Hand-over note: contract packer, carton line

I visited a contract packer whose staff lift cartons by hand all day. They want a column-mounted vacuum lifting manipulator that one person guides by hand. We expect to sell about 40 a year. It's a mid-priced product: cost matters, but safety and uptime come first.

**Work**
- Load 18 kg. Cartons in a batch weigh the same; top faces measure at least 350 x 250 mm.
- Goods stand up to 2.8 m from the column's centre, anywhere in the half circle in front.
- Lift 1.8 m in one movement, starting at the floor, at up to 0.5 m/s.
- Between jobs the working height must shift by 2.7 m, under power, within 5 minutes.
- About 500 lifts a day, indoors, in cardboard dust.
- It swings with a push under 20 N and stays where it's let go.
- The gripper swaps for a hook by hand, without tools, and can't come off while hanging.
- Two more arms may be added to the same column later.

**Safety**
- Grip at least twice the load.
- If the air fails, the load stays up and gripped while the operator steps clear.
- If a load is lost, the handling head mustn't run away upward.
- It survives a 200 N shove at full reach against its end stops, and 250 N leaned on any handle.

**Site**
- Hall height 6 m; foot within 0.9 m square; total mass under 2,000 kg.
- The slab takes four M20 countersunk anchors on a 580 mm square.
- Air: G1/2 outlet, 5 to 7 bar, 1,200 Nl/min. Power: 400 V three-phase.
- Their fitters know compressed air and hand tools, not electronics.

We have the usual machine builder's shop for machining, welding and assembly. Outside firms offer casting, forging, moulding, extrusion, sheet work, heat treatment and coatings, and we buy from the normal drive, bearing and pneumatics catalogues.

# The design

**What hangs, and how far out**

I allow 19 kg for head and gripper, so 37 kg hangs from the arm's end, or 363 N. I start with links of 1,985 and 1,315 mm, 3,300 mm together, from a shoulder 910 mm in front of the column's centre. The links weigh about 67 and 42 kg with their equipment. Taking both at mid-length, the shoulder moment is 9.81 x (37 x 3.30 + 42 x 2.53 + 67 x 0.99) = 2.9 kN m. Their heavy pieces sit near the pivots, so I expect nearer 2.4.

A rigid lifting arm is the first alternative. To give 1.8 m of lift, a 1,315 mm link must swing 43 degrees up and down. That pulls the load in by 0.36 m, and the head needs a levelling linkage. A rope drops plumb and leaves both links level, so they turn only about upright pivots. The price is that a load must be gripped near its middle.

**An arm that doesn't drift**

Any tilt of an upright pivot makes the arm run downhill. A spring plunger drags 4 N m on each joint's disc, which costs about 4 N for a sideways push at the shortest reach, about 1,070 mm from the shoulder. At 2.9 kN m, that drag tolerates a tilt of 4/2,900 = 1.4 mm per metre. This number governs the structure.

With the 206 kg carriage, the column sees at most 6.0 kN m. A bare 219 x 6 mm tube, with the carriage at its top 4.24 m above the base, would lean 5.3 mm per metre and drive the shoulder with 15 N m. So I weld three folded 12 mm posts round the tube, tied by twelve shelves. They put about 8,400 mm2 of steel 290 mm out, for some 16 times the tube's second moment if the shelves tie them fully. The triangle also gives two more faces for the later arms. The column levels on eight M20 studs, and four set screws plumb the shoulder before it is shimmed.

The inner link is a 100 x 100 x 4 mm S355 tube at 61 MPa. With the elbow square, the load beyond it alone tips the elbow axis by 3.1 mrad, and the outer link's 702 N m turns that into 2.2 N m. An 80 mm tube would give 4.4 N m and beat the drag.

The shoulder spindle is 60 mm, bored 25 mm for the air tube. At 2.9 kN m it carries 140 MPa, or about 250 with the fillet's notch factor, so it is quenched and tempered 42CrMo4. Two 32012 taper rollers, back to back with 173 mm between cone backs, take about 17 kN each radially. The elbow has a 45 mm C45 spindle at 87 MPa and two 32009 bearings. The outer link hangs below the inner one and folds 150 degrees either way.

**Moving the whole arm up**

Each carriage runs on two size 45 rails with blocks 470 mm apart. The moment puts less than 6 kN on a block, which is light; I choose the size for stiffness. The rails are 4,195 mm long, too long for our mills, so they lie on 3 mm beds of cast resin. The carriage's block seats are milled after welding.

A Tr24x5 screw carries about 3.5 kN. Standing on its foot, with the nut 3,170 mm up, it would buckle at 1.2 kN. I hang it from the top plate instead, so the load pulls it. At 140 rpm it moves 11.7 mm/s. The 20 N m torque limiter gives 7 kN at 28% efficiency, and a screw that inefficient holds itself. A second thrust bearing under the cross plate holds the screw down if the carriage lands on something. A safety nut follows under the drive nut.

**Two metres of lift inside one link**

The fitters know air, so air carries the weight. A two-fall rope needs a 1,000 mm stroke: 1,128 mm of cylinder plus 1,000 mm of rod travel, in a link 1,538 mm long. Four falls need 500 mm, and that fits. An 80 mm bore with a 25 mm rod has 4,536 mm2 on its pulling side. At 6 bar, through four falls at 85%, it pulls 578 N; lifting the full load takes 3.8 bar.

At 0.5 m/s the cylinder draws 34 l/min, or about 163 Nl/min at that pressure. A cut-off in its feed can therefore shut at 250 Nl/min when a load is lost. A throttle spreads the change from empty to loaded over 2 s, so that picking up doesn't trip it. A blocking valve in the cylinder's port holds the load if the air fails.

The 4 mm rope runs on acetal sheaves of 72 mm pitch diameter, with keepers 1 mm off the rims. A screw-on eye at the fixed end lets a fitter reeve a new rope.

Spring-applied calipers park both joints. A spring of 1,150 N on two pads holds 158 N m at the shoulder's 172 mm radius and 98 N m at the elbow's 107 mm, with a friction of 0.4. They slip under a hard push. Releasing one takes 1,150 N over 2,262 mm2, or 5.1 bar, while the mains may give only 5. Hence the 2:1 booster, with a 3 l tank, on the inner link.

**The head and its tools**

Two 125 mm cups need only 0.16 bar of vacuum for twice the load. The box holds two precision regulators, for empty and loaded, and air logic throughout. It is 1.5 mm sheet, so an 8 mm bridge takes the handlebars' forces past it into the drop rod.

The gripper's 32 mm spigot enters a socket, keyed one way round, and hangs on a spring-loaded pin with a 7 mm waist, under 10 MPa in shear. The pin's head sits behind a keyhole and passes only when the tool is lifted 3 to 5 mm. The hook has the same spigot and waits in the column's cross plate.

**Making forty, and running the tubes**

Forty a year doesn't repay patterns or press tools. Plates, shelves, covers and the outer link's 4 mm channel are laser cut, and folded where needed; hubs, spindles and pedestal are turned. The 5 m posts need an outside firm's long press. Cylinders, valves, bearings, rails, gearmotors and reels are bought.

Air comes down from a reel to the carriage, up through the shoulder spindle and a rotary union. The elbow turns only 300 degrees, so its tubes pass through the hollow spindle with a loop to twist in. Feed and pilots coil round the rope. A stop limits the swivel to 345 degrees in all, to keep the coil from winding up.

The column is welded and levelled first, then come beds, rails and carriages. The inner link is lowered over the shoulder's lower cone, and the upper cone and locknut set the preload. The lift cylinder enters the outer link 5 mm low, because its caps would foul the neck's doubler by 1.5 mm. The link is then raised into the elbow. Underside covers open the lift unit for service, and the box door folds down to the regulators.

**Check against the brief**

- Load: met, 578 N against 363 N at 6 bar. Grip: met on sound cartons, with 0.85 bar from the ejector against the 0.16 needed; leaky board to be tested.
- Reach: the outer limit is met, with about 3.1 m at the sides and 4.2 m ahead. Close in it is missed: a circle of 1.07 m radius round the shoulder, up to 2.0 m straight ahead of the column, can't be served. Can the packer keep goods out of it?
- Carton face: met, the cups cover 315 x 217 mm.
- Lift: met, 2.0 m, from the floor with the carriage set to suit. Speed: sized for 0.5 m/s, to be tested.
- Height shift: met for the arm itself, 3,086 mm between hard stops in 4.4 minutes. With the full lift it is missed: only the upper 1.7 m of that travel leaves 1.8 m of lift above the floor. At the lowest setting the cups rise just 0.4 m, and the outer link sweeps at head height. The shoulder's spacer must grow by 2.7 - 1.7 = 1.0 m, which also lifts the link clear of heads; its tube has to be sized anew against drift, and the right-hand reel moved clear of the folded arm's coil. As the cups grip a carton's top, the head must also shrink by the tallest carton's height. Hanging the control box beside the rod frees at most the box's own 0.29 m: how tall are the packer's cartons?
- Swing and staying put: to be tested, as the tilts of column, bracket and link add up; their sum must first be worked out against the drag. The elbow's plunger, at its full 160 N, drags 4 N m only with a friction of 0.24, or else needs a stronger spring. Vertically, 15% friction could cost the hand some 54 N at full load. Does the packer's 20 N apply there too? Cylinder and sheaves could then lose only 5.5%.
- Tool change: met, by hand against an 11 N spring; while the tool hangs, the pin's 10 mm head can't pass the keyhole's 7.4 mm slot.
- Air failure: missed in part. The load stays up, but a leaking piston seal would let it sink, as there is no rod lock. The tank gives about 11 Nl between 7.5 and 4 bar, so the grip lasts seconds on leaky board; to be tested. A rod lock must hold the piston, at some cost in link length, and the tank must grow to suit the worst board's measured leak.
- Lost load: missed in part; the runaway is limited, not prevented. I estimate a rise of up to 0.5 m at up to 1.6 m/s, so the operator stands beside the head; to be tested. An oil cylinder tied to the sheave block must stop it, through a valve that shuts just above a full-speed lift's 0.125 m/s; room for it has to be found.
- 200 N shove: met by calculation, and to be tested with a proof load. 660 N m puts 6.6 kN on a shoulder buffer, 28 mm above the middle of the 12 mm disc. These 185 N m put 96 MPa on each side of the 40 mm block, and 304 steel yields at about 210; a 6 mm disc would see some 340. The thick disc needs an 18 mm throat in the shoulder's caliper, against 12 mm at the elbow. That leaves the lower jaw 7 mm thick: 1,150 N on a 22 mm lever bend it with some 50 MPa, if 60 mm of its width bear. The elbow buffer sees 1.1 kN.
- 250 N down on a handle: met, 34 MPa in the handlebar stub and 142 MPa in the short handle's guard, against yields of 355 and 210.
- 500 lifts a day: rope life to be tested.
- Cardboard dust: not shown. The guide blocks have wipers and the ejector a filter; how soon that clogs, and how the bare lead screws wear, must be tested.
- Height: met by the column, about 5.35 m over the motor cables. The taller spacer puts the arm's top at 5.96 m, so the hall's beams and lamps are still to be checked over the whole swing. Foot: met, 800 mm square.
- Mass: met. My first allowance was 1,550 kg; the assemblies add up to about 1,700 kg, and the taller spacer adds at least 37.
- Anchors: the pattern is met, the strength not shown. For one arm the worst is at 45 degrees, with (3.1 + 2.9 x 1.41) kN m / 1.16 m = 6.2 kN on one anchor, or about 6.5 with the taller spacer. The 200 N shove comes on top, and the total must be checked against the anchors' rated pull: how thick is the slab, and of what concrete?
- Air: met, 1,000 Nl/min at most, half of it driving the booster. Power: met, three 0.75 kW motors; their control cabinet, which plugs into the column, is still to be designed.
- Later arms: rails, drives and hoses are ready; each arm brings its own bracketed carriage plate. Three arms could draw 3,000 Nl/min and weigh at least 2,350 kg with their taller spacers, over both site limits: can the buyer allow more? Anchor loads and crossing swings are still to be checked.
- Cost: not costed; parts and hours must be priced before release, also with the rails and drives of the later arms left off. As drawn, the first buyer pays for two idle faces, and a batch of another weight means resetting a regulator.

I haven't yet drawn the taller spacer, shorter head, moved reel, rod lock, larger tank and oil cylinder into the model below. I won't release it until all six are in.

design.py (build123d, millimetres) builds the pieces and their assembly, and ends with product, the parts list, where each made piece names the folder of its shop programs. Its other words: bodies: what moves as one, the first standing still; joins: how the copies of a body hold; joints: a tree, each at 0 in the pose drawn; stops: copies that meet at the end of a range; couples: gears, screws, belts and cables; followers: pushed along until they touch; springs: their two ends; cables: drawn only; order: each copy with the way it comes from, and how far; show: about six seconds of the product at work; stands: false if it is held, hung or bolted down; mounted: what a wall, door or bench holds; carries: the load of its use; yearly: how many are made in a year; spec: the ratings, loads, sizes and flows of such a product; drives: what moves each axis; tools: tool points with their payload. Part 1 of 6:

FILE: design.py
"""Pneumatic rope balancer, 18 kg: a folding arm on a three-sided lift column, with a quick-change vacuum gripper."""

import functools
import math
from contextlib import contextmanager

from build123d import *


# ---- Pose
CARRIAGE_Z = (2435, 1370, 2820)  # plate centres: working, right rear, left rear
SHOULDER_ANGLE, ELBOW_ANGLE, HEAD_ANGLE = 2.3, -77, 45
PISTON_OUT = 140

# ---- Axes
SHOULDER_Y, INNER_LENGTH, OUTER_LENGTH = -910, 1985, 1315
SHOULDER_SWING, ELBOW_SWING = 100, 150
STROKE, FALLS, ROPE_D = 500, 4, 4
PAYLOAD = 18

# ---- Column
BASE_W, BASE_R, FLOOR_T, LEVEL_GAP, BASE_T, STUD_PITCH, STUD_L = 800, 40, 20, 10, 25, 360, 120
BASE_TOP = FLOOR_T + LEVEL_GAP + BASE_T
ANCHOR_PITCH, EARTH_AT = 580, (95, 135)
TOP_Z, TOP_T = 5090, 15
COLUMN_H = TOP_Z - BASE_TOP
TUBE_D, TUBE_WALL, TUBE_HOLE = 219, 6, 222  # the hole passes the 1% that EN 10219 allows the tube
FACE_Y, POST_T, POST_R, POST_EDGE = -185, 12, 20, 175
SHELF_Y = FACE_Y + POST_T
SHELF_Z, SHELF_PITCH, SHELVES, SHELF_T, SHELF_LIP, SHELF_EAR = 370, 415, 12, 5, 38, 222
SHELF_HOLES = [(x, -28) for x in (-110, 110)]
CROSS_Z, CROSS_T = 1335, 10
HOOK_REST = (0, 170)
RAIL_X, RAIL_Z, RAIL_W, RAIL_H, RAIL_PITCH, RAIL_END, RAIL_SCREWS, RAIL_SEAT = 237.5, 885, 45, 38, 105, 50, 40, 21  # size 45 profile rail
RAIL_L = RAIL_PITCH * (RAIL_SCREWS - 1) + 2 * RAIL_END
BED_T = 3  # the rail seats are cast in resin, as the column is longer than any mill
RAIL_Y = FACE_Y - BED_T
BLOCK_H, BLOCK_L, BLOCK_CAP, BLOCK_Z, BLOCK_HOLES = 60, 129, 21, 235, (100, 80)
PLATE_W, PLATE_H, PLATE_T = 610, 600, 15
PLATE_FACING, PLATE_SEAT_X, PLATE_CLAMPS = 1, 175, (240, 240)
PLATE_BACK = RAIL_Y - BLOCK_H + PLATE_FACING
PLATE_FRONT = PLATE_BACK - PLATE_T
SCREW_Y, SCREW_D, SCREW_LEAD = -205, 24, 5  # Tr24x5
NUT_Z, NUT_FORK_T, NUT_DROP = 210, 15, 51
NUT_SCREWS = [(x, 0) for x in (-29, 29)]
FOOT_BOLTS, FOOT_FLANGE, FOOT_H = [(x, 0) for x in (-45, 45)], 11, 33
THRUST_H, THRUST_FLOOR, THRUST_BORE, GEAR_PCD, GEAR_H = 40, 10, 25, 85, 92  # size 50 worm gearbox face
FOOT_THRUST = (15, 28, 9)  # 51102
SENSOR_AT, SENSOR_L, UPPER_STOP_SHELF, UPPER_STOP_T = (-85, -197), 90, 10, 20
UPPER_STOP_Z = SHELF_Z + UPPER_STOP_SHELF * SHELF_PITCH
UPPER_SWITCH_Z = UPPER_STOP_Z + SENSOR_L + 1
CABLE_WAY, TERMINAL_Y, TERMINAL_SCREWS = (0, 298), 185, [(x, 0) for x in (-58, 58)]
TOP_GLANDS = [(10, y) for y in (215, 245, 275, 185)]  # three motors and the dump valve
AIR_MAIN_W, AIR_MAIN_H, AIR_MAIN_SCREWS, DUMP_Z, DUMP_W, MAIN_FILTER_L = 70, 30, [(x, 0) for x in (-28, 28)], 100, 50, 72
REEL_AT, REEL_R, REEL_W, REEL_MOUTH = (-335, -425, 4835), 190, 170, (0, 135, -200)
REEL_ARM_ANGLE, REEL_ARM_L, REEL_BOLTS = 58, 380, (-40, 40)
HOSE_END_L, REAR_HOSE_Z = 175, (3950, 4200)
FITTING_X, STOP_Z, STATION_Z, TAG_X, TAG_Z, FITTING_SCREWS = -255, 715, 835, -265, 1457, (-38, 38)
STOP_AT, STOP_SCREWS, STOP_T, TAG_T = (-125, 15), (-28, 28), 5, 2
SWITCH_PIVOT, SWITCH_H, SWITCH_ARM, SWITCH_ANGLE, SWITCH_SWING = (-20, 36), 42, 32, 60, 90

# ---- Bracket and shoulder
CHEEK_X, CHEEK_ANGLE, CHEEK_T, SKIN_T, SKIN_ROOT, SKIN_NOTCH = 228, 7, 10, 6, 156, 85
SEAT_Z, SEAT_T, SEAT_D, SEAT_PCD, SEAT_CLOCK = 7, 40, 350, 300, 22.5
JACK_ANGLES = (-135, -90, 45, 90)
ROOF = ((PLATE_FRONT, 285), (-715, SEAT_Z + SEAT_T))
BELLY = ((PLATE_FRONT, -288), (-700, -97))
CHIN = (BELLY[1], (-735, SEAT_Z))
KEY_SLOT = (44, 12)
MANIFOLD_AT, MANIFOLD_SCREWS = (150, -135), (-20, 20)
SPACER_FOOT_T, SPACER_D, SPACER_WALL, SPACER_L = 25, 159, 10, 186
FLANGE_D, FLANGE_T, FLANGE_PCD, FLANGE_CLOCK, PILOT_D = 236, 15, 205, 67.5, 100
PEDESTAL_D, PEDESTAL_H, PEDESTAL_BORE, PEDESTAL_STEP, DISC_PILOT, DISC_FLANGE_T, DISC_PCD = 127, 134, 70, 20, 110, 8, 160
SHOULDER_DISC_T, ELBOW_DISC_T, SHOULDER_DISC_D, ELBOW_DISC_D = 12, 6, 380, 250  # the shoulder's disc also carries the buffers
DISC_PIN_D = 10
SPACER_Z = CARRIAGE_Z[0] + SEAT_Z + SEAT_T
PEDESTAL_Z = SPACER_Z + SPACER_FOOT_T + SPACER_L + 2 * FLANGE_T
SHOULDER_DISC_Z = PEDESTAL_Z + PEDESTAL_H
HUB_D, HUB_H, HUB_GAP, HUB_PCD, HUB_CAP_T = 150, 202, 5, 124, 4
SHOULDER_BEARING, SHOULDER_SEAL, SHOULDER_SEATS, SPINDLE_TOP = (60, 95, 23), (95, 120, 12), (17, 190), 204  # 32012
SPINDLE_COLLAR_D, SPINDLE_COLLAR_T, SPINDLE_FILLET, SPINDLE_BORE, SPINDLE_STEP, TUBE_WAY = 78, 5, 5, 24.6, 80, 25
BUFFER_D, BUFFER_H, BUFFER_Z, BUFFER_BLOCK_L, BUFFER_BLOCK_H = 40, 30, 22, 25, 42
SHOULDER_STOP_R, DOG_W, DOG_H, DOG_L = 100, 20, 40, 50
SHOULDER_DRAG, ELBOW_DRAG, DRAG_PIN_D, DRAG_OUT = (-72, -156), (72, 75), 10, 6

# ---- Inner link and elbow
LINK_W, LINK_WALL, LINK_R, LINK_Z = 100, 4, 8, 2960
LINK_ENDS, LINK_PORTS, PORT_D = (-60.5, 24.5 - INNER_LENGTH), (-790, -1780), 22
DECK_T, DECK_CLIP = 8, (160, -292)
TANK_D, TANK_WALL, TANK_L, TANK_END_T, TANK_AT, SADDLE_Y, SADDLE_T, TANK_PORT = 114.3, 3.6, 340, 10, (122, -330, 2968), (-370, -590), 6, 35
DRAIN_AT, DRAIN_D, DRAIN_L = 150, 19, 14
BOOSTER_AT, BOOSTER_H, BOOSTER_SCREWS, STAND_T, STAND_Y = (-106, -530, 2923), 55, (-33, 33), 5, -485
FILTER_AT, FILTER_W, FILTER_SCREWS = (-175, 2862), 54, (-17, 17)
ELBOW_HUB_D, ELBOW_HUB_H, ELBOW_HUB_Z = 104, 114, 2902
HOOD_T, HOOD_GAP, HOOD_SCREW_Z, HOOD_SCREW_ANGLES, HOOD_NOTCHES = 1.5, 8, -16, (-90, 0, 90), (-22, -46, -70, -94)
ELBOW_BEARING, ELBOW_SEAL, ELBOW_SEATS = (45, 75, 20), (72, 90, 8), (62, 150)  # 32009
NECK_D, NECK_H, NECK_FLANGE_T, NECK_PCD, NECK_BORE = 80, 36, 8, 104, 46
NECK_SPIGOT_D, NECK_SPIGOT_L, NECK_HOLE = 76, 10, 76.4
ELBOW_DOG_AT, ELBOW_STOP_T = (-230, 40), 10
PAD_D, PAD_GUIDE_D, PAD_INSET, PAD_GAP, JAW_H, JAW_ROOF, JAW_FLOOR, JAW_R, THROAT_X = 30, 30.5, 18, 1, 22, 2, -4, 6, 22  # the floor is measured from the disc's underside
BRAKE_W, BRAKE_H, BRAKE_HOLES, BRAKE_PORT_Z = 64, 40, (50, 50), 15
SHOULDER_BRAKE_ANGLE, ELBOW_BRAKE_ANGLE = 8, 165
LUG_Z, LUG_T, SLIDE_D, SLIDE_PLAY, SLIDE_DOWEL, SLIDE_SCREW = 47, 15, 12, 0.06, (-20, -46), (32.5, -46)
DOWEL_WAY = 12.5  # the shoulder screw guides the caliper; the dowel only keeps it from turning

# ---- Outer link: x runs from the elbow to the tail, z down from its top
BEAM_Z, BEAM_W, BEAM_T, BEAM_DEPTH, TAIL_X, DOUBLER_T = 2850, 136, 4, 112, 223, 12
BEAM_IN = BEAM_W / 2 - BEAM_T
COVER_T, COVER_TOP, COVER_BOTTOM, SEAM_X, COVER_RISE = 1, -54, -120, -635, 1.3
COVER_SCREW_X, COVER_SCREW_Z = (-1258, -835, -449, 213), -62
CYLINDER_X, CYLINDER_Z, CYLINDER_W, CYLINDER_HOLES, ROD_NECK, BULKHEAD_T = -420, -62, 95, (72, 72), 46, 10  # ISO 15552, bore 80
CYLINDER_L = 128 + STROKE
CYLINDER_BOSS_D, REAR_BOSS_L, BOSS_WAY, BOSS_RECESS, TAIL_T = 45, 4, 45.4, 4.5, 15  # ISO 15552: a centring boss on each cap
CYLINDER_PORTS, PORT_WAY, PORT_NECK, SIDE_GROMMET = (22, CYLINDER_L - 22), 26, 26, (-560, -23)
SHEAVE_PITCH_D, SHEAVE_D, SHEAVE_W, SHEAVE_Y, FORK_W, GROOVE_R, GROOVE_FLANK = 72, 80, 11, 6, 28, 2.25, 20
SMALL_BEARING = (12, 28, 8)  # 6001
AXLE_FIT, SHAFT_FIT, SLIP_FIT, BORE_FIT = 0.01, 0.02, -0.02, -0.04  # bearing seats k5, m6, g6 and P7
AXLE_D, SHOULDER_SEAT_D, ELBOW_SEAT_D = SMALL_BEARING[0] + AXLE_FIT, SHOULDER_BEARING[0] + SHAFT_FIT, ELBOW_BEARING[0] + SHAFT_FIT
YOKE_W, YOKE_GAP, YOKE_H, YOKE_X, YOKE_R, ROD_NUT_T, SPACER_BORE = 60, FORK_W + 0.4, 35, (-16, 42, 75), 5.5, 10, 12.2
BLOCK_X = CYLINDER_X - ROD_NECK - PISTON_OUT - ROD_NUT_T - YOKE_X[2]
KEEPER_T, KEEPER_GAP, KEEPER_SCREWS = 1.5, 1, [(62, y) for y in (-20, 20)]
GUIDE_X, GUIDE_L, GUIDE_W, GUIDE_GAP, SHOE_L = -1075, 550, 10, 27, 31
NOSE_AXLE, NOSE_T, NOSE_HEEL = (SHEAVE_PITCH_D / 2 - OUTER_LENGTH, -46), 4, -1185
NOSE_SCREWS, ANCHOR_AT, KEEPER_PIN_D = [(x, 34) for x in (-1268, -1200)], (-1311, -83), 6
NOSE_Y = -8  # the falls share the side step between the sheaves, 2 degrees each
KEEPER_PIN = (NOSE_AXLE[0], NOSE_AXLE[1] - SHEAVE_D / 2 - KEEPER_GAP - KEEPER_PIN_D / 2)
FAIRLEAD_Z, FAIRLEAD_SCREWS = -101, (-11, 11)
CAP_SCREW_AT, CAP_LEAN, CAP_T = (-1289, -32), 13, 2
HOSE_BRACKET_Z, HOSE_BRACKET_T = -73, 3
TUBE_CLAMP_X, TUBE_CLAMP_Y, TUBE_CLAMP_H = (-660, -830, -1000), 46, 13
RELAY_AT, RELAY_SCREWS = (-1150, 40), (-16, 16)
RELAY_OUTLET, RELAY_PILOT, CUT_OFF_L, THROTTLE_L = (25, 8, -12), (0, -17, -54), 28, 20
COIL_R, SHEATH_D, FEED_D, HOSE_CLAMP_H, COIL_TIES = 118, 22, 12, 24, (1, 4, 7, 12, 15)
COIL_Z = (2762, 2742, 2663, 2580, 2527, 2462, 2417, 2362, 2311, 2262, 2228, 2180, 2142, 2092, 2058, 2028, 2003, 1972, 1952, 1936, 1926, 1912, 1879, 1877, 1879)  # the sheath at every quarter turn

# ---- Head: z runs from the top of the control box
HEAD_Z, BOX_W, BOX_H, BOX_D, BOX_T, DOOR_LIP, DOOR_PLAY, GASKET_T, GASKET_GAP = 1700, 226, 286, 130, 1.5, 22, 0.5, 3, 2
STEM_D, STEM_WALL, STEM_ENDS, STEM_BOLT_Z, STEM_FLANGE_T, STEM_BOLTS = 26.9, 3.2, (-270, 96), -250, 5, (76, 44)
CUP_H, CUP_D, CUP_DEPTH, SWIVEL_BORE, COLLAR_D, COLLAR_T, COLLAR_SCREW_Z, CLEVIS_Z = 50, 46, 36, 24, 62, 6, -22, 16
SWIVEL_Z, STEM_BORE = STEM_ENDS[1] + CUP_H, STEM_D - 2 * STEM_WALL
CARRIER_T, CARRIER_ANGLE, CLEVIS_L = 3, -30, 40
FINGER_T, FINGER_W, FINGER_R = 2, 10, 70
CLIP_Z, CLIP_T, CLIP_HOLES = 48, 13, (-30, 30)
LOCK_AT, BUTTON_AT, SELECTOR_AT, GAUGE_AT, LEVER_AT = (0, -55), (-62, -184), (-5, -184), (-62, -244), (-5, -244)
RIVET_NUT_D = 7
LOCK_L, LOCK_SQUARE, CAM_T, CAM_REACH, CATCH_AT = 41, 8, 3, 43, (0, -27)
LEGENDS = [(-64, -157), (-23, -143), (5, -143), (-8, -218)]
HINGE_X, HINGE_AXIS, HINGE_W, HINGE_T, HINGE_HOLES, DOOR_SWING = (-42, 42), (-39.5, -290), 30, 2, [(u, 8.5) for u in (-10, 10)], 85
HINGE_SCREWS = [(x + u, HINGE_AXIS[0] + v) for x in HINGE_X for u, v in HINGE_HOLES]
DOOR_SADDLE, BOX_SADDLE = (70, -225), (30, -5)
GLANDS_TOP, GLANDS_LOW, TEES = [(-72, 25), (72, 25)], [(-40, 45), (40, 45)], [(-12, -18), (-12, -195)]
PANEL_T, PANEL_GAP, PANEL_SCREWS = 8, 3, (180, 240)
REGULATORS, REGULATOR_SCREWS = [(x, -85) for x in (-55, 55)], (-23, 23)
LOGIC, LOGIC_SCREWS = [(s * x, -170) for s in (-1, 1) for x in (32, 54, 76)], (-18, 18)
VACUUM_VALVE_AT, THRESHOLD_AT, SENSING_SCREWS, HEAD_STOP_AT = (60, -232), (-60, -232), (-12, 12), (18, -122)
BAR_X, BAR_Y, BAR_D, BAR_WALL, BAR_LOW, BAR_RUN, BAR_R, BAR_ANGLE, BAR_TIP = 130, -112, 26.9, 2, -505, 470, 80, 45, 135
STUB_Z, STUB_D, STUB_START, STUB_END, GRIP_L = -360, 25, 8, 158, 108
CLAMP_Y, CLAMP_T, CLAMP_L, CLAMP_H, CLAMP_GAP, CLAMP_HOLES, CLAMP_SINK_D, CLAMP_SINK, CLAMP_TAPS = 15, 20, 45, 50, 0.5, (29, 37), 10, 5, [(12, y) for y in (-5, 5)]
BRIDGE_T, BRIDGE_Y, BRIDGE_POINTS = 8, (-34, 28), [(x, y) for x in (-70, 70) for y in (14, -20)]
BRIDGE_X = BAR_X - CLAMP_T - CLAMP_GAP
TAB_T, TAB_Z, VALVE_X, VALVE_H, VALVE_SCREWS = 4, -385, 40, 18, (-5, 9)
EJECTOR_AT, EJECTOR_W, EJECTOR_SCREWS, EJECTOR_PLATE_T = (-140, 25, -222), 36, [(-16, -8), (16, -34)], 3
SILENCER_CAPS = (36, 211)
GUARD_W, GUARD_T, GUARD_Y, GUARD_LOW, HANDLE_Z, HANDLE_L = 64, 5, -62, -485, -460, 120
GUARD_SCREWS, ROD_SEAT_D, ROD_SEAT, ROD_BOLT = [(x, y) for x in (-14, 22) for y in (-14, 14)], 20.25, 20, 9
HANDLE_VALVE_X, HANDLE_VALVE_SCREWS = -25, (-11, 11)
ROD_D, SOCKET_TOP, SOCKET_H, SOCKET_W, SOCKET_BOSS = 25, -329, 93, 40, 30
# The coupling: z runs up from the socket's mouth, with the tool hanging
SPIGOT_D, SPIGOT_LAND, SPIGOT_CONE, SPIGOT_L, SOCKET_DEPTH = 32, 26, 48, 59, 51  # 32 H8/e8
NIPPLE_D, NIPPLE_DEPTH, LEAD_IN, SEAL_Z, SEAL_GROOVE, SOCKET_PORT_Z = 12, 70, 1.5, 55.5, (9.4, 2.1), 66  # the seal is squeezed 13%
KEY_Z, KEY_D, KEY_FLOOR, KEY_PLAY, TOOL_LIFT = 12, 6, 13, 0.2, 5
LATCH_Z, LATCH_D, LATCH_WAIST, LATCH_TIP, LATCH_HEAD, LATCH_LIFT = 16, 10, 7, 6.5, 3, 10
LATCH_THREAD, LATCH_L, LATCH_FLOOR, LATCH_STEM = 13, 30, 26, 6.2
SPRING_WIRE, SPRING_D, SPRING_COILS, SPRING_FREE, SPRING_L = 0.8, 9.4, 9, 32, 24  # 5 N at rest, 11 N pulled
KEYHOLE_D, KEYHOLE_SLOT, KEYHOLE_ENTRY, UNDERCUT = 10.6, 7.4, (LATCH_Z - TOOL_LIFT, LATCH_Z - 3), (6, 10)
KEYHOLE_Z, KEYWAY_Z = LATCH_Z - (KEYHOLE_SLOT - LATCH_WAIST) / 2, KEY_Z - TOOL_LIFT + KEY_PLAY / 2
HOOK_COLLAR_D, HOOK_COLLAR = 38, (-28, -8)
SOCKET_Z = SOCKET_TOP - SOCKET_H
CUP_BAR_Z, CUP_BAR_W, CUP_BAR_L, TOOL_PORT_Z, TOOL_PLATE_T, SHANK_D = -518, 25, 236, -18, 6, 27
CUP_BAR_WALL, BAR_END_T, BAR_END_SCREWS, SLEEVE_R = 2, 3, [(0, v) for v in (-5.5, 5.5)], 5
BAR_PLUG_T, VACUUM_BORE, TOOL_FLATS, TOOL_FLAT_L = 8, 7, 22, 20
TOOL_BOLTS = [(-27, 2), (24, 28)]
SLEEVE_X, SLEEVE_W, SLEEVE_WALL, SLEEVE_L, SUCKER_AT, SUCKER_D, FOOT_Z, FOOT_T = 55, 32, 3.2, 30, (95, 46), 125, -34, 4

UP, DOWN, LEFT, RIGHT, FRONT, BACK = (0, 0, 1), (0, 0, -1), (-1, 0, 0), (1, 0, 0), (0, -1, 0), (0, 1, 0)
CUT = Mode.SUBTRACT
PITCH = {3: 0.5, 4: 0.7, 5: 0.8, 6: 1, 8: 1.25, 10: 1.5, 12: 1.75, 16: 2, 20: 2.5}
G18, G14, G38, G12, G34 = (9.73, 0.907), (13.16, 1.337), (16.66, 1.337), (20.96, 1.814), (26.44, 1.814)  # ISO 228 pipe threads
M16F, M18F, M20F, M22F = (16, 1.5), (18, 1), (20, 1.5), (22, 1.5)
S235, S355, DC01, C45, INOX, ALU, POM = "mild steel S235", "structural steel S355", "steel DC01", "steel C45", "stainless steel 304", "aluminium 6061-T6", "acetal (POM)"
CRMO = "alloy steel 42CrMo4"
ORANGE, GREY, YELLOW, WHITE = "#f2480a paint", "#34393e paint", "#e6c020 paint", "#e4e4e0 paint"
ZINC, BRUSHED, BRIGHT, BLACK, RUBBER, BLUE = "zinc steel", "stainless steel", "steel", "black plastic", "black rubber", "#1c7fd0 plastic"


# ---- Features that the pieces share

PIECES, HOLES, THREADS, PROFILES, BUILDING = {}, {}, {}, {}, []


def piece(name, **entry):
    """Enters a piece in the parts list; its holes, threads and turned profile are kept under its name."""

    def enter(build):
        @functools.cache
        def make():
            BUILDING.append(name)
            HOLES[name], THREADS[name] = [], []
            part = build()
            part.label = BUILDING.pop()
            return part

        PIECES[name] = entry
        return make

    return enter


def made(name, material, finish, **more):
    return piece(name, folder=name.lower().replace(" ", "_"), material=material, finish=finish, **more)


def bought(name, what, material, finish, grams, **more):
    return piece(name, bought=what, material=material, finish=finish, grams=grams, **more)


def turn(point, angle):
    c, s = math.cos(math.radians(angle)), math.sin(math.radians(angle))
    return (point[0] * c - point[1] * s, point[0] * s + point[1] * c, *point[2:])


def circle_of(count, pcd, start=0):
    return [turn((pcd / 2, 0), start + 360 * k / count) for k in range(count)]


def corners(u, v):
    return [(a * u / 2, b * v / 2) for a in (-1, 1) for b in (-1, 1)]


def three_sides(points):
    return [turn(p, a) for a in (0, 120, 240) for p in points]


def both_sides(points):
    return points + [(-p[0], *p[1:]) for p in reversed(points)]


def level(points, z):
    return [(x, y, z) for x, y in points]


def outline(points):
    """A sketch through corners (u, v) or (u, v, radius)."""
    ends = []
    for before, here, after in zip(points[-1:] + points[:-1], points, points[1:] + points[:1]):
        p = Vector(*here[:2])
        if len(here) < 3 or not here[2]:
            ends.append((p,))
            continue
        a, b = (Vector(*before[:2]) - p).normalized(), (Vector(*after[:2]) - p).normalized()
        half = math.acos(a.dot(b)) / 2
        reach = here[2] / math.tan(half)
        ends.append((p + a * reach, p + (a + b).normalized() * (here[2] / math.sin(half) - here[2]), p + b * reach))
    with BuildSketch() as sketch:
        with BuildLine():
            for here, after in zip(ends, ends[1:] + ends[:1]):
                if len(here) == 3:
                    ThreePointArc(*here)
                if (here[-1] - after[0]).length > 1e-6:
                    Line(here[-1], after[0])
        make_face()
    return sketch.sketch


def folded(points, t, r):
    """The section of a bent sheet: t thick to the left of the points, with inside radius r."""
    line = [Vector(*p) for p in points]
    ways = [(b - a).normalized() for a, b in zip(line, line[1:])]
    near, far = [], []
    for p, a, b in zip(line, ways[:1] + ways, ways + ways[-1:]):
        q = p + Vector(-a.Y - b.Y, a.X + b.X) * (t / (1 + a.dot(b)))
        side = a.cross(b).Z
        radii = (0, 0) if abs(side) < 1e-9 else (r + t, r) if side > 0 else (r, r + t)
        near.append((p.X, p.Y, radii[0]))
        far.append((q.X, q.Y, radii[1]))
    return near + far[::-1]


def prism(points, axis, start, end, mode=Mode.ADD):
    """Extrudes an outline along "x" (drawn in y, z), "y" (in x, z) or "z" (in x, y)."""
    plane, way = {"x": (Plane.YZ, RIGHT), "y": (Plane.XZ, BACK), "z": (Plane.XY, UP)}[axis]
    return extrude(outline(points).moved(Location(Vector(way) * start) * plane.location), end - start, dir=way, mode=mode)


def block(xs, ys, zs, r=0, axis="z", mode=Mode.ADD):
    """A box between limits, with the edges along one axis rounded."""
    us, vs, ws = {"x": (ys, zs, xs), "y": (xs, zs, ys), "z": (xs, ys, zs)}[axis]
    return prism([(us[0], vs[0], r), (us[1], vs[0], r), (us[1], vs[1], r), (us[0], vs[1], r)], axis, *ws, mode)


def span(width, middle=0):
    return middle - width / 2, middle + width / 2


def rod(d, at, way, length, mode=Mode.ADD, edge=0):
    solid = Solid.make_cylinder(d / 2, length, Plane(at, z_dir=way))
    if edge:
        solid = solid.fillet(edge, [solid.edges().filter_by(GeomType.CIRCLE).sort_by(Axis(at, way))[-1]])
    add(solid, mode=mode)


def hexagon(flats, at, way, length, mode=Mode.ADD):
    extrude(outline(circle_of(6, flats / math.cos(math.pi / 6))).moved(Plane(at, z_dir=way).location), length, dir=way, mode=mode)


def turned(profile):
    """Revolves corners (diameter, z) about z."""
    PROFILES[BUILDING[-1]] = profile
    revolve(outline([(p[0] / 2, *p[1:]) for p in profile]).moved(Plane.XZ.location), Axis.Z)


def ring(outside, bore, length, z=0):
    with BuildSketch(Plane.XY.offset(z)) as sketch:
        Circle(outside / 2)
        Circle(bore / 2, mode=CUT)
    extrude(sketch.sketch, length)


def pierced(d, points, way, depth):
    """Holes that the blank or the bought part already has."""
    add([Solid.make_cylinder(d / 2, depth, Plane(p, z_dir=way)) for p in points], mode=CUT)


def cones(d, height, points, way):
    add([Solid.make_cone(d / 2, 0, height, Plane(p, z_dir=way)) for p in points], mode=CUT)


def drilled(d, points, way, depth, blind=False, sink=0, ream=False):
    pierced(d, points, way, depth)
    if blind:
        cones(d, 0.3 * d, [Vector(p) + Vector(way) * depth for p in points], way)
    if sink:
        cones(sink, sink / 2, points, way)
    HOLES[BUILDING[-1]] += [dict(d=d, at=tuple(p), way=tuple(way), depth=depth, blind=blind, sink=sink, ream=ream) for p in points]


def thread(size, at, way, length, male=True):
    d, pitch = size if isinstance(size, tuple) else (size, PITCH[size])
    THREADS[BUILDING[-1]].append({"male": male, "d": d, "pitch": pitch, "from": list(at), "to": list(Vector(at) + Vector(way) * length)})
    return d, pitch


def tapped(size, points, way, depth, blind=False):
    """Tapped holes; a blind one is drilled three pitches deeper."""
    d, pitch = [thread(size, p, way, depth, male=False) for p in points][0]
    core = round(d - pitch + 0.01, 1)
    drilled(core, points, way, depth + 3 * pitch * blind, blind)
    pierced(d, points, way, depth)
    for hole in HOLES[BUILDING[-1]][-len(points):]:
        hole.update(tap=d, pitch=pitch, tap_depth=depth)


def ports(size, points, way, depth):
    """Female threads of a bought part."""
    pierced([thread(size, p, way, depth, male=False) for p in points][0][0], points, way, depth)


def stud(size, at, way, length):
    rod(thread(size, at, way, length)[0], at, way, length)


# ---- Column

STUDS = [(i * STUD_PITCH, j * STUD_PITCH) for i in (-1, 0, 1) for j in (-1, 0, 1) if i or j]
RAIL_HOLES = [RAIL_END + k * RAIL_PITCH for k in range(RAIL_SCREWS)]
BLOCKS = corners(2 * RAIL_X, 2 * BLOCK_Z)
PLATE_SCREWS = [(x + u, z + v) for x, z in BLOCKS for u, v in corners(*BLOCK_HOLES)]
GEAR_SCREWS = circle_of(4, GEAR_PCD, 45)
JACK_SCREWS = [turn((SEAT_PCD / 2, 0), angle) for angle in JACK_ANGLES]


@made("Floor plate", S235, GREY)
def make_floor_plate():
    with BuildPart() as part:
        block(span(BASE_W), span(BASE_W), (0, FLOOR_T), BASE_R)
        tapped(20, level(STUDS, FLOOR_T), DOWN, FLOOR_T)
        drilled(22, level(corners(ANCHOR_PITCH, ANCHOR_PITCH), FLOOR_T), DOWN, FLOOR_T, sink=41)  # for the floor's M20 countersunk anchors
    return part.part


@made("Base plate", S235, GREY)
def make_base_plate():
    with BuildPart() as part:
        block(span(BASE_W), span(BASE_W), (0, BASE_T), BASE_R)
        pierced(40, [(0, 0, 0)], UP, BASE_T)  # drains the tube
        drilled(22, level(STUDS, BASE_T), DOWN, BASE_T)
        tapped(6, [(x, TERMINAL_Y, BASE_T) for x, _ in TERMINAL_SCREWS] + [(*EARTH_AT, BASE_T)], DOWN, 12, blind=True)
    return part.part


@made("Central tube", S235, GREY)
def make_central_tube():
    with BuildPart() as part:
        ring(TUBE_D, TUBE_D - 2 * TUBE_WALL, COLUMN_H)
    return part.part


@made("Post", S235, GREY)
def make_post():
    """A corner of the column: each leg carries one rail of its face."""
    corner = -FACE_Y * math.tan(math.radians(60))
    second = lambda x, zs: [turn((x, FACE_Y, z - BASE_TOP), 120) for z in zs]
    rail_z = [RAIL_Z + z for z in RAIL_HOLES]
    with BuildPart() as part:
        prism(folded([(POST_EDGE, FACE_Y), (corner, FACE_Y), turn((-POST_EDGE, FACE_Y), 120)], POST_T, POST_R), "z", 0, COLUMN_H)
        tapped(12, [(RAIL_X, FACE_Y, z - BASE_TOP) for z in rail_z], BACK, POST_T)
        tapped(12, second(-RAIL_X, rail_z), turn(BACK, 120), POST_T)
        tapped(5, second(FITTING_X, [z + v for z in (STOP_Z, STATION_Z) for v in FITTING_SCREWS]), turn(BACK, 120), POST_T)
        drilled(8, second(FITTING_X, [STATION_Z]), turn(BACK, 120), POST_T, sink=10)  # the lower limit switch's lead
        tapped(4, second(TAG_X, [TAG_Z + v for v in FITTING_SCREWS]), turn(BACK, 120), POST_T + 0.5)
    return part.part


def tube_hole(t):
    """Passes the central tube freely; three nibs, filed to the tube as delivered, centre it for welding."""
    with BuildSketch() as hole:
        Circle(TUBE_HOLE / 2)
        with PolarLocations(TUBE_D / 2, 3, 90):
            Rectangle(10, 40, mode=CUT)
        Circle(TUBE_D / 2 + 0.1)
    extrude(hole.sketch, -t, mode=CUT)


@made("Shelf", S235, GREY)
def make_shelf():
    lip, root = POST_EDGE - 1, SHELF_Y + 3 * SHELF_T
    with BuildPart() as part:
        prism(three_sides(both_sides([(-SHELF_EAR, SHELF_Y), (-lip - 6, SHELF_Y), (-lip - 6, root)])), "z", -SHELF_T, 0)
        rung = prism(folded([(root + 2, 0), (SHELF_Y, 0), (SHELF_Y, -SHELF_LIP)], SHELF_T, SHELF_T), "x", -lip, lip, Mode.PRIVATE)
        with PolarLocations(0, 3):
            add(rung)
        tube_hole(SHELF_T)
        for angle in (0, 120, 240):
            pierced(7, [turn((x, SHELF_Y, z), angle) for x, z in SHELF_HOLES], turn(BACK, angle), SHELF_T)
    return part.part


@made("Cross plate", S235, GREY)
def make_cross_plate():
    with BuildPart() as part:
        prism(three_sides(both_sides([(-SHELF_EAR, SHELF_Y), (3 - POST_EDGE, SHELF_Y), (-60, PLATE_BACK + 7, 20)])), "z", -CROSS_T, 0)
        tube_hole(CROSS_T)
        pierced(17, three_sides([(0, SCREW_Y, 0)]), DOWN, CROSS_T)
        pierced(11, three_sides([(x, SCREW_Y, 0) for x, _ in FOOT_BOLTS]), DOWN, CROSS_T)
        pierced(SPIGOT_D + 1, [(*HOOK_REST, 0)], DOWN, CROSS_T)  # the tool that is not in use stands here
    return part.part


@made("Top plate", S235, GREY)
def make_top_plate():
    with BuildPart() as part:
        prism(three_sides(both_sides([(-260, -280, 20), (-14, -280), (-14, SCREW_Y + 14, 13)])), "z", 0, TOP_T)
        tapped(M22F, level(TOP_GLANDS, TOP_T), DOWN, TOP_T)
        tapped(6, level(AIR_MAIN_SCREWS, TOP_T), DOWN, TOP_T)
        drilled(9, three_sides([(x, SCREW_Y + y, TOP_T) for x, y in GEAR_SCREWS]), DOWN, TOP_T)
    return part.part


@made("Upper stop", S235, GREY)
def make_upper_stop():  # spans from post to tube, to bear the screw's full thrust
    with BuildPart() as part:
        prism([(-60, -217, 5), (-25, -150), (-25, -60), (-60, -30), (-150, -60), (-215, -150), (-215, SHELF_Y), (3 - POST_EDGE, SHELF_Y), (-110, -217, 5)], "z", 0, UPPER_STOP_T)
        rod(TUBE_D, (0, 0, 0), UP, UPPER_STOP_T, CUT)
        tapped(M18F, [(*SENSOR_AT, UPPER_STOP_T)], DOWN, UPPER_STOP_T)
    return part.part


@made("Reel arm", S235, GREY)
def make_reel_arm():
    with BuildPart() as part:
        block((-60, REEL_ARM_L - 60), span(60), (0, TOP_T))
        drilled(11, [(x, 0, TOP_T) for x in REEL_BOLTS], DOWN, TOP_T)
    return part.part


@made("Thrust housing", ALU, "aluminium")
def make_thrust_housing():  # seat for a 51104 thrust bearing
    with BuildPart() as part:
        turned([(THRUST_BORE, 0), (103, 0), (105, 1), (105, THRUST_H - 1), (103, THRUST_H), (71, THRUST_H), (70, THRUST_H - 0.5), (70, THRUST_H - 4),
                (50, THRUST_H - 4), (50, THRUST_FLOOR + 4), (36, THRUST_FLOOR + 4), (35 + BORE_FIT / 2, THRUST_FLOOR + 3.5), (35 + BORE_FIT / 2, THRUST_FLOOR), (THRUST_BORE, THRUST_FLOOR)])
        drilled(9, level(GEAR_SCREWS, THRUST_H), DOWN, THRUST_H)
    return part.part


@made("Stop bracket", S235, WHITE)
def make_stop_bracket():
    with BuildPart() as part:
        prism([(10, -50, 4), (10, 50, 4), (STOP_AT[0] - 22, 50, 8), (STOP_AT[0] - 22, -22, 8), (-22, -36, 4), (-22, -50, 4)], "z", 0, STOP_T)
        pierced(5.5, [(0, v, 0) for v in FITTING_SCREWS], UP, STOP_T)
        pierced(12, [(*STOP_AT, 0)], UP, STOP_T)
        tapped(4, [(STOP_AT[0], STOP_AT[1] + v, STOP_T) for v in STOP_SCREWS], DOWN, STOP_T)
    return part.part


@made("Tag bracket", S235, WHITE)
def make_tag_bracket():
    with BuildPart() as part:
        prism([(4.5, -50, 2), (4.5, 50, 2), (-28, 50, 4), (-28, 26, 4), (-52, 26, 4), (-52, -26, 4), (-28, -26, 4), (-28, -50, 4)], "z", 0, TAG_T)
        pierced(4.5, [(0, v, 0) for v in FITTING_SCREWS], UP, TAG_T)
    return part.part


# ---- Carriages and bracket


def carriage_plate():
    """The seats of the four guide blocks are milled to one plane after welding."""
    with BuildPart() as part:
        block(span(PLATE_W), span(PLATE_H), (0, PLATE_T), 5)
        for s in (-1, 1):
            block(sorted((s * PLATE_SEAT_X, s * PLATE_W)), span(PLATE_H), (0, PLATE_FACING), mode=CUT)
        drilled(13.5, level(PLATE_SCREWS, PLATE_T), DOWN, PLATE_T)
        drilled(6.6, level(corners(*PLATE_CLAMPS), PLATE_T), DOWN, PLATE_T)  # clamp it for milling
    return part.part


@made("Carriage plate", S235, GREY)
def make_carriage_plate():
    return carriage_plate()


@piece("Side carriage plate", folder="carriage_plate", material=S235, finish=YELLOW)
def make_side_carriage_plate():
    return carriage_plate()


@made("Nut fork", S235, GREY)
def make_nut_fork():
    with BuildPart() as part:
        prism(both_sides([(100, PLATE_BACK - SCREW_Y), (100, 24, 10), (18.5, 24, 2), (18.5, -18.5, 18)]), "z", 0, NUT_FORK_T)
        tapped(8, level(NUT_SCREWS, 0), UP, NUT_FORK_T)
    return part.part


def bracket_half_width(y):
    return CHEEK_X + (y - PLATE_FRONT) * math.tan(math.radians(CHEEK_ANGLE))


def skin_edge(line):
    """Length of a plate between the cheeks, and its half width at a distance from its root."""
    (y0, z0), (y1, z1) = line
    length = math.hypot(y1 - y0, z1 - z0)
    return length, lambda s: bracket_half_width(y0 + ((y1 - y0) * s - SKIN_T * abs(z1 - z0)) / length)


@made("Bracket cheek", S235, GREY)
def make_bracket_cheek():
    with BuildPart() as part:
        prism([(0, -298), (455, -106, 20), (495, -12, 20), (534, SEAT_Z), (534, SEAT_Z + SEAT_T), (470, 55, 20), (0, 296)], "z", *span(CHEEK_T))
        tapped(5, [(MANIFOLD_AT[0], MANIFOLD_AT[1] + v, CHEEK_T / 2) for v in MANIFOLD_SCREWS], DOWN, CHEEK_T)
    return part.part


def notched_skin(line):
    """Two slots let a straight key reach the block screws inside the bracket."""
    (length, half), (_, root_z), (_, tip_z) = skin_edge(line), *line
    screw_x, screw_z, slope = RAIL_X - BLOCK_HOLES[0] / 2, BLOCK_Z - BLOCK_HOLES[1] / 2, math.asin(abs(tip_z - root_z) / length)
    crossing = (abs(root_z) - screw_z - SKIN_T / 2 * math.cos(slope)) / math.sin(slope)
    with BuildPart() as part:
        prism(both_sides([(SKIN_ROOT, 0), (SKIN_ROOT, SKIN_NOTCH, 10), (half(SKIN_NOTCH), SKIN_NOTCH), (half(length), length)]), "z", 0, SKIN_T)
        with BuildSketch(), Locations((-screw_x, crossing), (screw_x, crossing)):
            SlotOverall(*KEY_SLOT, rotation=90)
        extrude(amount=SKIN_T, mode=CUT)
    return part.part


@made("Bracket roof", S235, GREY)
def make_bracket_roof():
    return notched_skin(ROOF)


@made("Bracket belly", S235, GREY)
def make_bracket_belly():
    return notched_skin(BELLY)


@made("Bracket chin", S235, GREY)
def make_bracket_chin():
    length, half = skin_edge(CHIN)
    with BuildPart() as part:
        prism(both_sides([(half(0), 0), (half(length), length)]), "z", 0, SKIN_T)
        with BuildSketch(), Locations((0, 45)):
            SlotOverall(90, 52)
        extrude(amount=SKIN_T, mode=CUT)
    return part.part


@made("Seat flange", S235, GREY)
def make_seat_flange():
    with BuildPart() as part:
        rod(SEAT_D, (0, 0, 0), UP, SEAT_T)
        prism(both_sides([(bracket_half_width(SHOULDER_Y + y), y) for y in (60, 220)]), "z", 0, SEAT_T)
        pierced(PILOT_D, [(0, 0, 0)], UP, SEAT_T)
        drilled(17.5, level(circle_of(8, SEAT_PCD, SEAT_CLOCK), SEAT_T), DOWN, SEAT_T)
        drilled(11, level(JACK_SCREWS, 0), UP, SEAT_T - 20, blind=True)
        tapped(10, level(JACK_SCREWS, SEAT_T), DOWN, 20)  # set screws plumb the shoulder before it is shimmed and bolted
    return part.part


# ---- Shoulder


@made("Spacer foot", S235, GREY)
def make_spacer_foot():
    with BuildPart() as part:
        ring(SEAT_D + 10, PILOT_D, SPACER_FOOT_T)
        drilled(17.5, level(circle_of(4, SEAT_PCD, SEAT_CLOCK), SPACER_FOOT_T), DOWN, SPACER_FOOT_T)
    return part.part


@made("Spacer tube", S235, YELLOW)
def make_spacer_tube():
    with BuildPart() as part:
        ring(SPACER_D, SPACER_D - 2 * SPACER_WALL, SPACER_L)
        drilled(14, [turn((0, -SPACER_D / 2, 105), -30)], turn(BACK, -30), SPACER_WALL + 2)
    return part.part


def round_flange():
    with BuildPart() as part:
        ring(FLANGE_D, PILOT_D + 0.4, FLANGE_T)
        drilled(13.5, level(circle_of(4, FLANGE_PCD, FLANGE_CLOCK), FLANGE_T), DOWN, FLANGE_T)
    return part.part


@made("Pedestal flange", S235, ORANGE)
def make_pedestal_flange():
    return round_flange()


@piece("Spacer flange", folder="pedestal_flange", material=S235, finish="#9a9ea2 paint")
def make_spacer_flange():
    return round_flange()


@made("Pedestal", S355, ORANGE)
def make_pedestal():
    low, step = -FLANGE_T - 4, PEDESTAL_H - SHOULDER_DISC_T - DISC_FLANGE_T
    with BuildPart() as part:
        turned([(PEDESTAL_BORE + 5, low), (PILOT_D - 2, low), (PILOT_D, low + 1), (PILOT_D, 0), (PEDESTAL_D, 0), (PEDESTAL_D, step), (DISC_PILOT, step),
                (DISC_PILOT, PEDESTAL_H - 1), (DISC_PILOT - 2, PEDESTAL_H), (PEDESTAL_BORE + 2, PEDESTAL_H), (PEDESTAL_BORE, PEDESTAL_H - 1),
                (PEDESTAL_BORE, PEDESTAL_STEP), (PEDESTAL_BORE + 5, PEDESTAL_STEP)])
    return part.part


@made("Disc flange", S235, ORANGE)
def make_disc_flange():
    with BuildPart() as part:
        ring(186, DISC_PILOT + 0.4, DISC_FLANGE_T)
        drilled(9, level(circle_of(4, DISC_PCD, 45), 0), UP, DISC_FLANGE_T)
        drilled(DISC_PIN_D, level(circle_of(2, DISC_PCD), 0), UP, DISC_FLANGE_T)
    return part.part


@made("Shoulder disc", INOX, BRUSHED)
def make_shoulder_disc():
    with BuildPart() as part:
        ring(SHOULDER_DISC_D, DISC_PILOT + 0.4, SHOULDER_DISC_T, -SHOULDER_DISC_T)
        tapped(8, level(circle_of(4, DISC_PCD, 45), 0), DOWN, SHOULDER_DISC_T)
        drilled(DISC_PIN_D, level(circle_of(2, DISC_PCD), 0), DOWN, SHOULDER_DISC_T)
    return part.part


def buffer_block():
    with BuildPart() as part:
        block(span(BUFFER_D), (0, BUFFER_BLOCK_L), (0, BUFFER_BLOCK_H))
        tapped(8, [(0, 0, BUFFER_Z)], BACK, 15, blind=True)
    return part.part


@made("Buffer block", INOX, BRUSHED)
def make_buffer_block():
    return buffer_block()


def spindle_end(bearing, seats, size, top):
    """A spindle from its tight lower bearing seat on: waist, sliding seat for the upper cone, relief, locknut thread and chamfer."""
    (bore, _, width), (low, z), (d, pitch) = bearing, seats, size
    thread(size, (0, 0, top), DOWN, top - z - 1)
    return [(bore + SHAFT_FIT, low + width + 1), (bore - 1, low + width + 3), (bore - 1, z - width - 4), (bore + SLIP_FIT, z - width - 2), (bore + SLIP_FIT, z - 4), (bore - 2, z - 3),
            (d - 1.5 * pitch, z - 3), (d - 1.5 * pitch, z + 1), (d, z + 1), (d, top - 1.5), (d - 3, top)]


@made("Shoulder spindle", CRMO, BRIGHT)
def make_shoulder_spindle():  # quenched and tempered bar; 2400 N m give 116 MPa at the fillet, 205 with its notch factor
    press, bore = PEDESTAL_BORE + 0.09, SPINDLE_BORE
    with BuildPart() as part:
        turned([(TUBE_WAY, -110), (press - 2, -110), (press, -107), (press, 0, 1), (SPINDLE_COLLAR_D, 0), (SPINDLE_COLLAR_D, SPINDLE_COLLAR_T), (SHOULDER_SEAT_D, SPINDLE_COLLAR_T, SPINDLE_FILLET),
                *spindle_end(SHOULDER_BEARING, SHOULDER_SEATS, (55, 2), SPINDLE_TOP), (bore, SPINDLE_TOP), (bore, SPINDLE_STEP), (TUBE_WAY, SPINDLE_STEP)])
        ports(G34, [(0, 0, SPINDLE_TOP)], DOWN, 18)
    return part.part


@made("Backing ring", C45, BRIGHT)
def make_backing_ring():  # bridges the spindle's fillet under the lower cone; the seal runs on it
    bore, outside, low, top, relief = SHOULDER_BEARING[0] + 0.1, SHOULDER_SEAL[0], SPINDLE_COLLAR_T, SHOULDER_SEATS[0], SPINDLE_FILLET + 0.2
    with BuildPart() as part:
        turned([(bore + 2 * relief, low), (outside - 1, low), (outside, low + 0.5), (outside, top - 1.5), (outside - 1.5, top), (bore, top), (bore, low + relief)])
    return part.part


def hub_profile(outside, height, bearing, seal, shoulders):
    seat, waist = bearing[1] + BORE_FIT, bearing[1] - 8
    return [(seal[1] + 1, 0), (outside - 2, 0), (outside, 1), (outside, height - 1), (outside - 2, height), (seat + 2, height), (seat, height - 1), (seat, shoulders[1]),
            (waist, shoulders[1]), (waist, shoulders[0]), (seat, shoulders[0]), (seat, seal[2] + 0.5), (seat + 1, seal[2]), (seal[1], seal[2]), (seal[1], 1)]


@made("Shoulder hub", S355, ORANGE)
def make_shoulder_hub():
    width = SHOULDER_BEARING[2]
    with BuildPart() as part:
        turned(hub_profile(HUB_D, HUB_H, SHOULDER_BEARING, SHOULDER_SEAL, (SHOULDER_SEATS[0] + width - HUB_GAP, SHOULDER_SEATS[1] - width - HUB_GAP)))
        tapped(5, level(circle_of(4, HUB_PCD, 45), HUB_H), DOWN, 10, blind=True)
    return part.part


@made("Hub cap", S235, ORANGE)
def make_hub_cap():  # its square hole turns the rotary union
    with BuildPart() as part:
        rod(HUB_D - 2, (0, 0, 0), UP, HUB_CAP_T)
        block(span(37), span(37), (0, HUB_CAP_T), 2, mode=CUT)
        pierced(5.5, level(circle_of(4, HUB_PCD, 45), 0), UP, HUB_CAP_T)
    return part.part


def dog():
    with BuildPart() as part:
        block(span(DOG_L), span(DOG_W), (0, DOG_H))
    return part.part


@made("Shoulder dog", S235, ORANGE)
def make_shoulder_dog():
    return dog()


# ---- Inner link


@made("Inner link", S355, ORANGE)
def make_inner_link():
    with BuildPart() as part:
        block(span(LINK_W), LINK_ENDS[::-1], span(LINK_W), LINK_R, "y")
        block(span(LINK_W - 2 * LINK_WALL), LINK_ENDS[::-1], span(LINK_W - 2 * LINK_WALL), LINK_R - LINK_WALL, "y", CUT)
        rod(HUB_D, (0, 0, -LINK_W), UP, 2 * LINK_W, CUT)
        rod(ELBOW_HUB_D, (0, -INNER_LENGTH, -LINK_W), UP, 2 * LINK_W, CUT)
        drilled(PORT_D, [(-LINK_W / 2, y, 0) for y in LINK_PORTS], RIGHT, LINK_WALL)
    return part.part

@made("Deck plate", S235, ORANGE)
def make_deck_plate():
    with BuildPart() as part:
        prism([(-66, -30), (-112, -200, 30), (-112, -310, 15), (187, -310, 15), (187, -250, 15), (110, -200, 30), (66, -30)], "z", -DECK_T, 0)
        rod(HUB_D, (0, 0, 0), DOWN, DECK_T, CUT)
        pierced(11, [(*DECK_CLIP, 0)], DOWN, DECK_T)
        tapped(M20F, [(*SHOULDER_DRAG, 0)], DOWN, DECK_T)
    return part.part


@made("Tank saddle", S235, ORANGE)
def make_tank_saddle():
    side = LINK_W / 2 - TANK_AT[0]
    with BuildPart() as part:
        prism([(side, 20), (side, -50), (-30, -76, 10), (45, -76, 10), (45, -30), (0, 20)], "z", 0, SADDLE_T)
        rod(TANK_D, (0, 0, 0), UP, SADDLE_T, CUT)
    return part.part


@made("Tank shell", S235, ORANGE)
def make_tank_shell():
    with BuildPart() as part:
        ring(TANK_D, TANK_D - 2 * TANK_WALL, TANK_L)
        drilled(DRAIN_D, [(0, -TANK_D / 2, DRAIN_AT)], BACK, TANK_WALL + 2)
    return part.part


@made("Tank end", S235, ORANGE)
def make_tank_end():
    with BuildPart() as part:
        rod(124, (0, 0, 0), UP, TANK_END_T)
        tapped(G38, [(0, -TANK_PORT, TANK_END_T)], DOWN, TANK_END_T)
    return part.part


@made("Booster stand", S235, ORANGE)
def make_booster_stand():
    drop, side = FILTER_AT[1] - BOOSTER_AT[2], -LINK_W / 2
    with BuildPart() as part:
        prism(folded([(0, drop - 14), (0, 0), (-85, 0)], STAND_T, STAND_T), "x", FILTER_AT[0] - 27, side)
        prism([(side, 1), (-165, 1), (-165, drop + 14), (FILTER_AT[0] - 27, drop + 14), (FILTER_AT[0] - 27, drop - 14), (-90, drop - 14), (side, -40)], "y", -90, 1, Mode.INTERSECT)
        pierced(9, [(BOOSTER_AT[0] + u, BOOSTER_AT[1] - STAND_Y, 0) for u in BOOSTER_SCREWS], DOWN, STAND_T)
        tapped(5, [(FILTER_AT[0] + u, -STAND_T, drop) for u in FILTER_SCREWS], BACK, STAND_T)
    return part.part


def caliper_lug(disc, hub, link_angle=None):
    """Reaches from the hub past the brake cylinder, and holds the caliper's two slide pins."""
    centre, near = PAD_INSET - disc / 2, -BRAKE_W / 2 - 2
    with BuildPart() as part:
        prism([(45, -66, 6), (45, near, 3), (near - 1, near, 3), (near - 1, -8, 3), (centre, 40), (centre, 5), (near - 1, -66)], "z", 0, LUG_T)
        rod(hub, (centre, 0, 0), UP, LUG_T, CUT)
        if link_angle:
            link = [turn(p, link_angle) for p in ((0, -LINK_W / 2), (disc, -LINK_W / 2), (disc, LINK_W / 2), (0, LINK_W / 2))]
            prism([(centre + x, y) for x, y in link], "z", 0, LUG_T, CUT)
        drilled(SLIDE_D, [(*SLIDE_DOWEL, LUG_T)], DOWN, LUG_T, ream=True)
        tapped(10, [(*SLIDE_SCREW, 0)], UP, LUG_T)
    return part.part


@made("Shoulder lug", S235, ORANGE)
def make_shoulder_lug():
    return caliper_lug(SHOULDER_DISC_D, HUB_D)


@made("Elbow lug", S235, ORANGE)
def make_elbow_lug():
    return caliper_lug(ELBOW_DISC_D, ELBOW_HUB_D, 90 - ELBOW_BRAKE_ANGLE)


def caliper_frame(disc_t):
    """Its origin is the middle of the pads, on the disc's upper face; its throat suits the disc's thickness."""
    with BuildPart() as part:
        block((-BRAKE_W / 2, 43), (SLIDE_DOWEL[1] - SLIDE_D, BRAKE_W / 2), (JAW_H - 45, JAW_H))
        block((-50, THROAT_X), span(2 * BRAKE_W), (JAW_FLOOR - disc_t, JAW_ROOF), JAW_R, "y", CUT)
        pierced(PAD_GUIDE_D, [(0, 0, 0)], UP, JAW_H)
        tapped(6, level(corners(*BRAKE_HOLES), JAW_H), DOWN, 14, blind=True)
        for d, point in ((DOWEL_WAY, SLIDE_DOWEL), (SLIDE_D + SLIDE_PLAY, SLIDE_SCREW)):
            drilled(d, [(*point, JAW_H)], DOWN, 45, sink=SLIDE_D + 1, ream=True)
    return part.part


@made("Shoulder caliper frame", ALU, "aluminium")
def make_shoulder_caliper_frame():
    return caliper_frame(SHOULDER_DISC_T)


@made("Elbow caliper frame", ALU, "aluminium")
def make_elbow_caliper_frame():
    return caliper_frame(ELBOW_DISC_T)


# ---- Elbow


@made("Elbow hub", S355, ORANGE)
def make_elbow_hub():
    width, low = ELBOW_BEARING[2], ELBOW_HUB_Z - BEAM_Z
    with BuildPart() as part:
        turned(hub_profile(ELBOW_HUB_D, ELBOW_HUB_H, ELBOW_BEARING, ELBOW_SEAL, (ELBOW_SEATS[0] + width - low, ELBOW_SEATS[1] - width - low)))
        for angle in HOOD_SCREW_ANGLES:
            tapped(6, [turn((0, -ELBOW_HUB_D / 2, ELBOW_HUB_H + HOOD_SCREW_Z), angle)], turn(BACK, angle), 8, blind=True)
    return part.part


@piece("Elbow dog", folder="shoulder_dog", material=S235, finish=ORANGE)
def make_elbow_dog():
    return dog()


@made("Elbow hood", INOX, BRUSHED)
def make_elbow_hood():
    """Closes the hub from above; three flaps shield its front, and two tabs take the side screws."""
    reach, flap = ELBOW_HUB_D / 2 + HOOD_GAP + HOOD_T, 22.5
    section = lambda low: folded([(10 - reach, HOOD_T), (-reach, HOOD_T), (-reach, low)], HOOD_T, HOOD_T)
    with BuildPart() as skirt:
        prism(section(2 - ELBOW_HUB_H), "x", -flap, flap)
        with Locations([(s * flap, -reach, z) for s in (-1, 1) for z in HOOD_NOTCHES]):
            Box(3, 4 * HOOD_T, 8, mode=CUT)
    with BuildPart() as part:
        prism(circle_of(8, 2 * (reach - 5) / math.cos(math.pi / 8), 22.5), "z", 0, HOOD_T)
        tab = prism(section(2 * HOOD_SCREW_Z), "x", *span(24), Mode.PRIVATE)
        with PolarLocations(0, 3, -45, 135):
            add(skirt.part)
        with PolarLocations(0, 2, 90):
            add(tab)
        pierced(PORT_D, [(0, 0, 0)], UP, HOOD_T)
        for angle in HOOD_SCREW_ANGLES:
            pierced(6.6, [turn((0, -reach, HOOD_SCREW_Z), angle)], turn(BACK, angle), HOOD_T)
    return part.part


@made("Elbow neck", S355, ORANGE)
def make_elbow_neck():
    """Its spigot passes through the link's top into the doubler: a 4 mm fillet weld above, a 6 mm one in the doubler's bore."""
    boss, top, under = ELBOW_SEAL[0], ELBOW_SEATS[0], NECK_H - NECK_FLANGE_T
    with BuildPart() as part:
        turned([(56, -NECK_SPIGOT_L), (NECK_SPIGOT_D - 2, -NECK_SPIGOT_L), (NECK_SPIGOT_D, 1 - NECK_SPIGOT_L), (NECK_SPIGOT_D, 0),
                (NECK_D, 0), (NECK_D, under), (121, under), (122, under + 0.5), (122, NECK_H - 0.5), (121, NECK_H), (boss, NECK_H), (boss, top - 3.5), (boss - 1.5, top - 2),
                (55, top - 2), (55, top), (NECK_BORE, top), (NECK_BORE, 7), (NECK_BORE + 2, 6), (56, 6)])
        drilled(6.6, level(circle_of(4, NECK_PCD, 45), NECK_H), DOWN, NECK_FLANGE_T)
    return part.part


@made("Elbow spindle", C45, BRIGHT)
def make_elbow_spindle():
    seat, press, bore, top = ELBOW_SEAT_D, NECK_BORE + 0.06, TUBE_WAY, ELBOW_SEATS[1] + 12
    with BuildPart() as part:
        turned([(bore + 8, 0), (53, 0), (54, 0.5), (54, 6), (press, 6), (press, ELBOW_SEATS[0] - 3), (seat, ELBOW_SEATS[0] - 1),
                *spindle_end(ELBOW_BEARING, ELBOW_SEATS, (40, 1.5), top), (bore, top), (bore, 4)])
    return part.part


@made("Elbow disc", S235, ORANGE)
def make_elbow_disc():
    with BuildPart() as part:
        ring(ELBOW_DISC_D, ELBOW_SEAL[0] + 0.4, ELBOW_DISC_T)
        pierced(6.6, level(circle_of(4, NECK_PCD, 45), 0), UP, ELBOW_DISC_T)
    return part.part


@made("Elbow stop", S235, ORANGE)
def make_elbow_stop():  # lies under the inner link, and carries two buffers and the drag plunger
    with BuildPart() as part:
        prism([(-42, 56, 3), (92, 56, 10), (142, 228, 10), (-40, 286, 10), (-70, 260, 10), (-42, 150, 10)], "z", -ELBOW_STOP_T, 0)
        tapped(M20F, [(*ELBOW_DRAG, 0)], DOWN, ELBOW_STOP_T)
    return part.part


@made("Elbow buffer block", S235, ORANGE)
def make_elbow_buffer_block():
    return buffer_block()


# ---- Outer link and rope lift

CYLINDER_SCREWS = [(y, CYLINDER_Z + z) for y, z in corners(*CYLINDER_HOLES)]
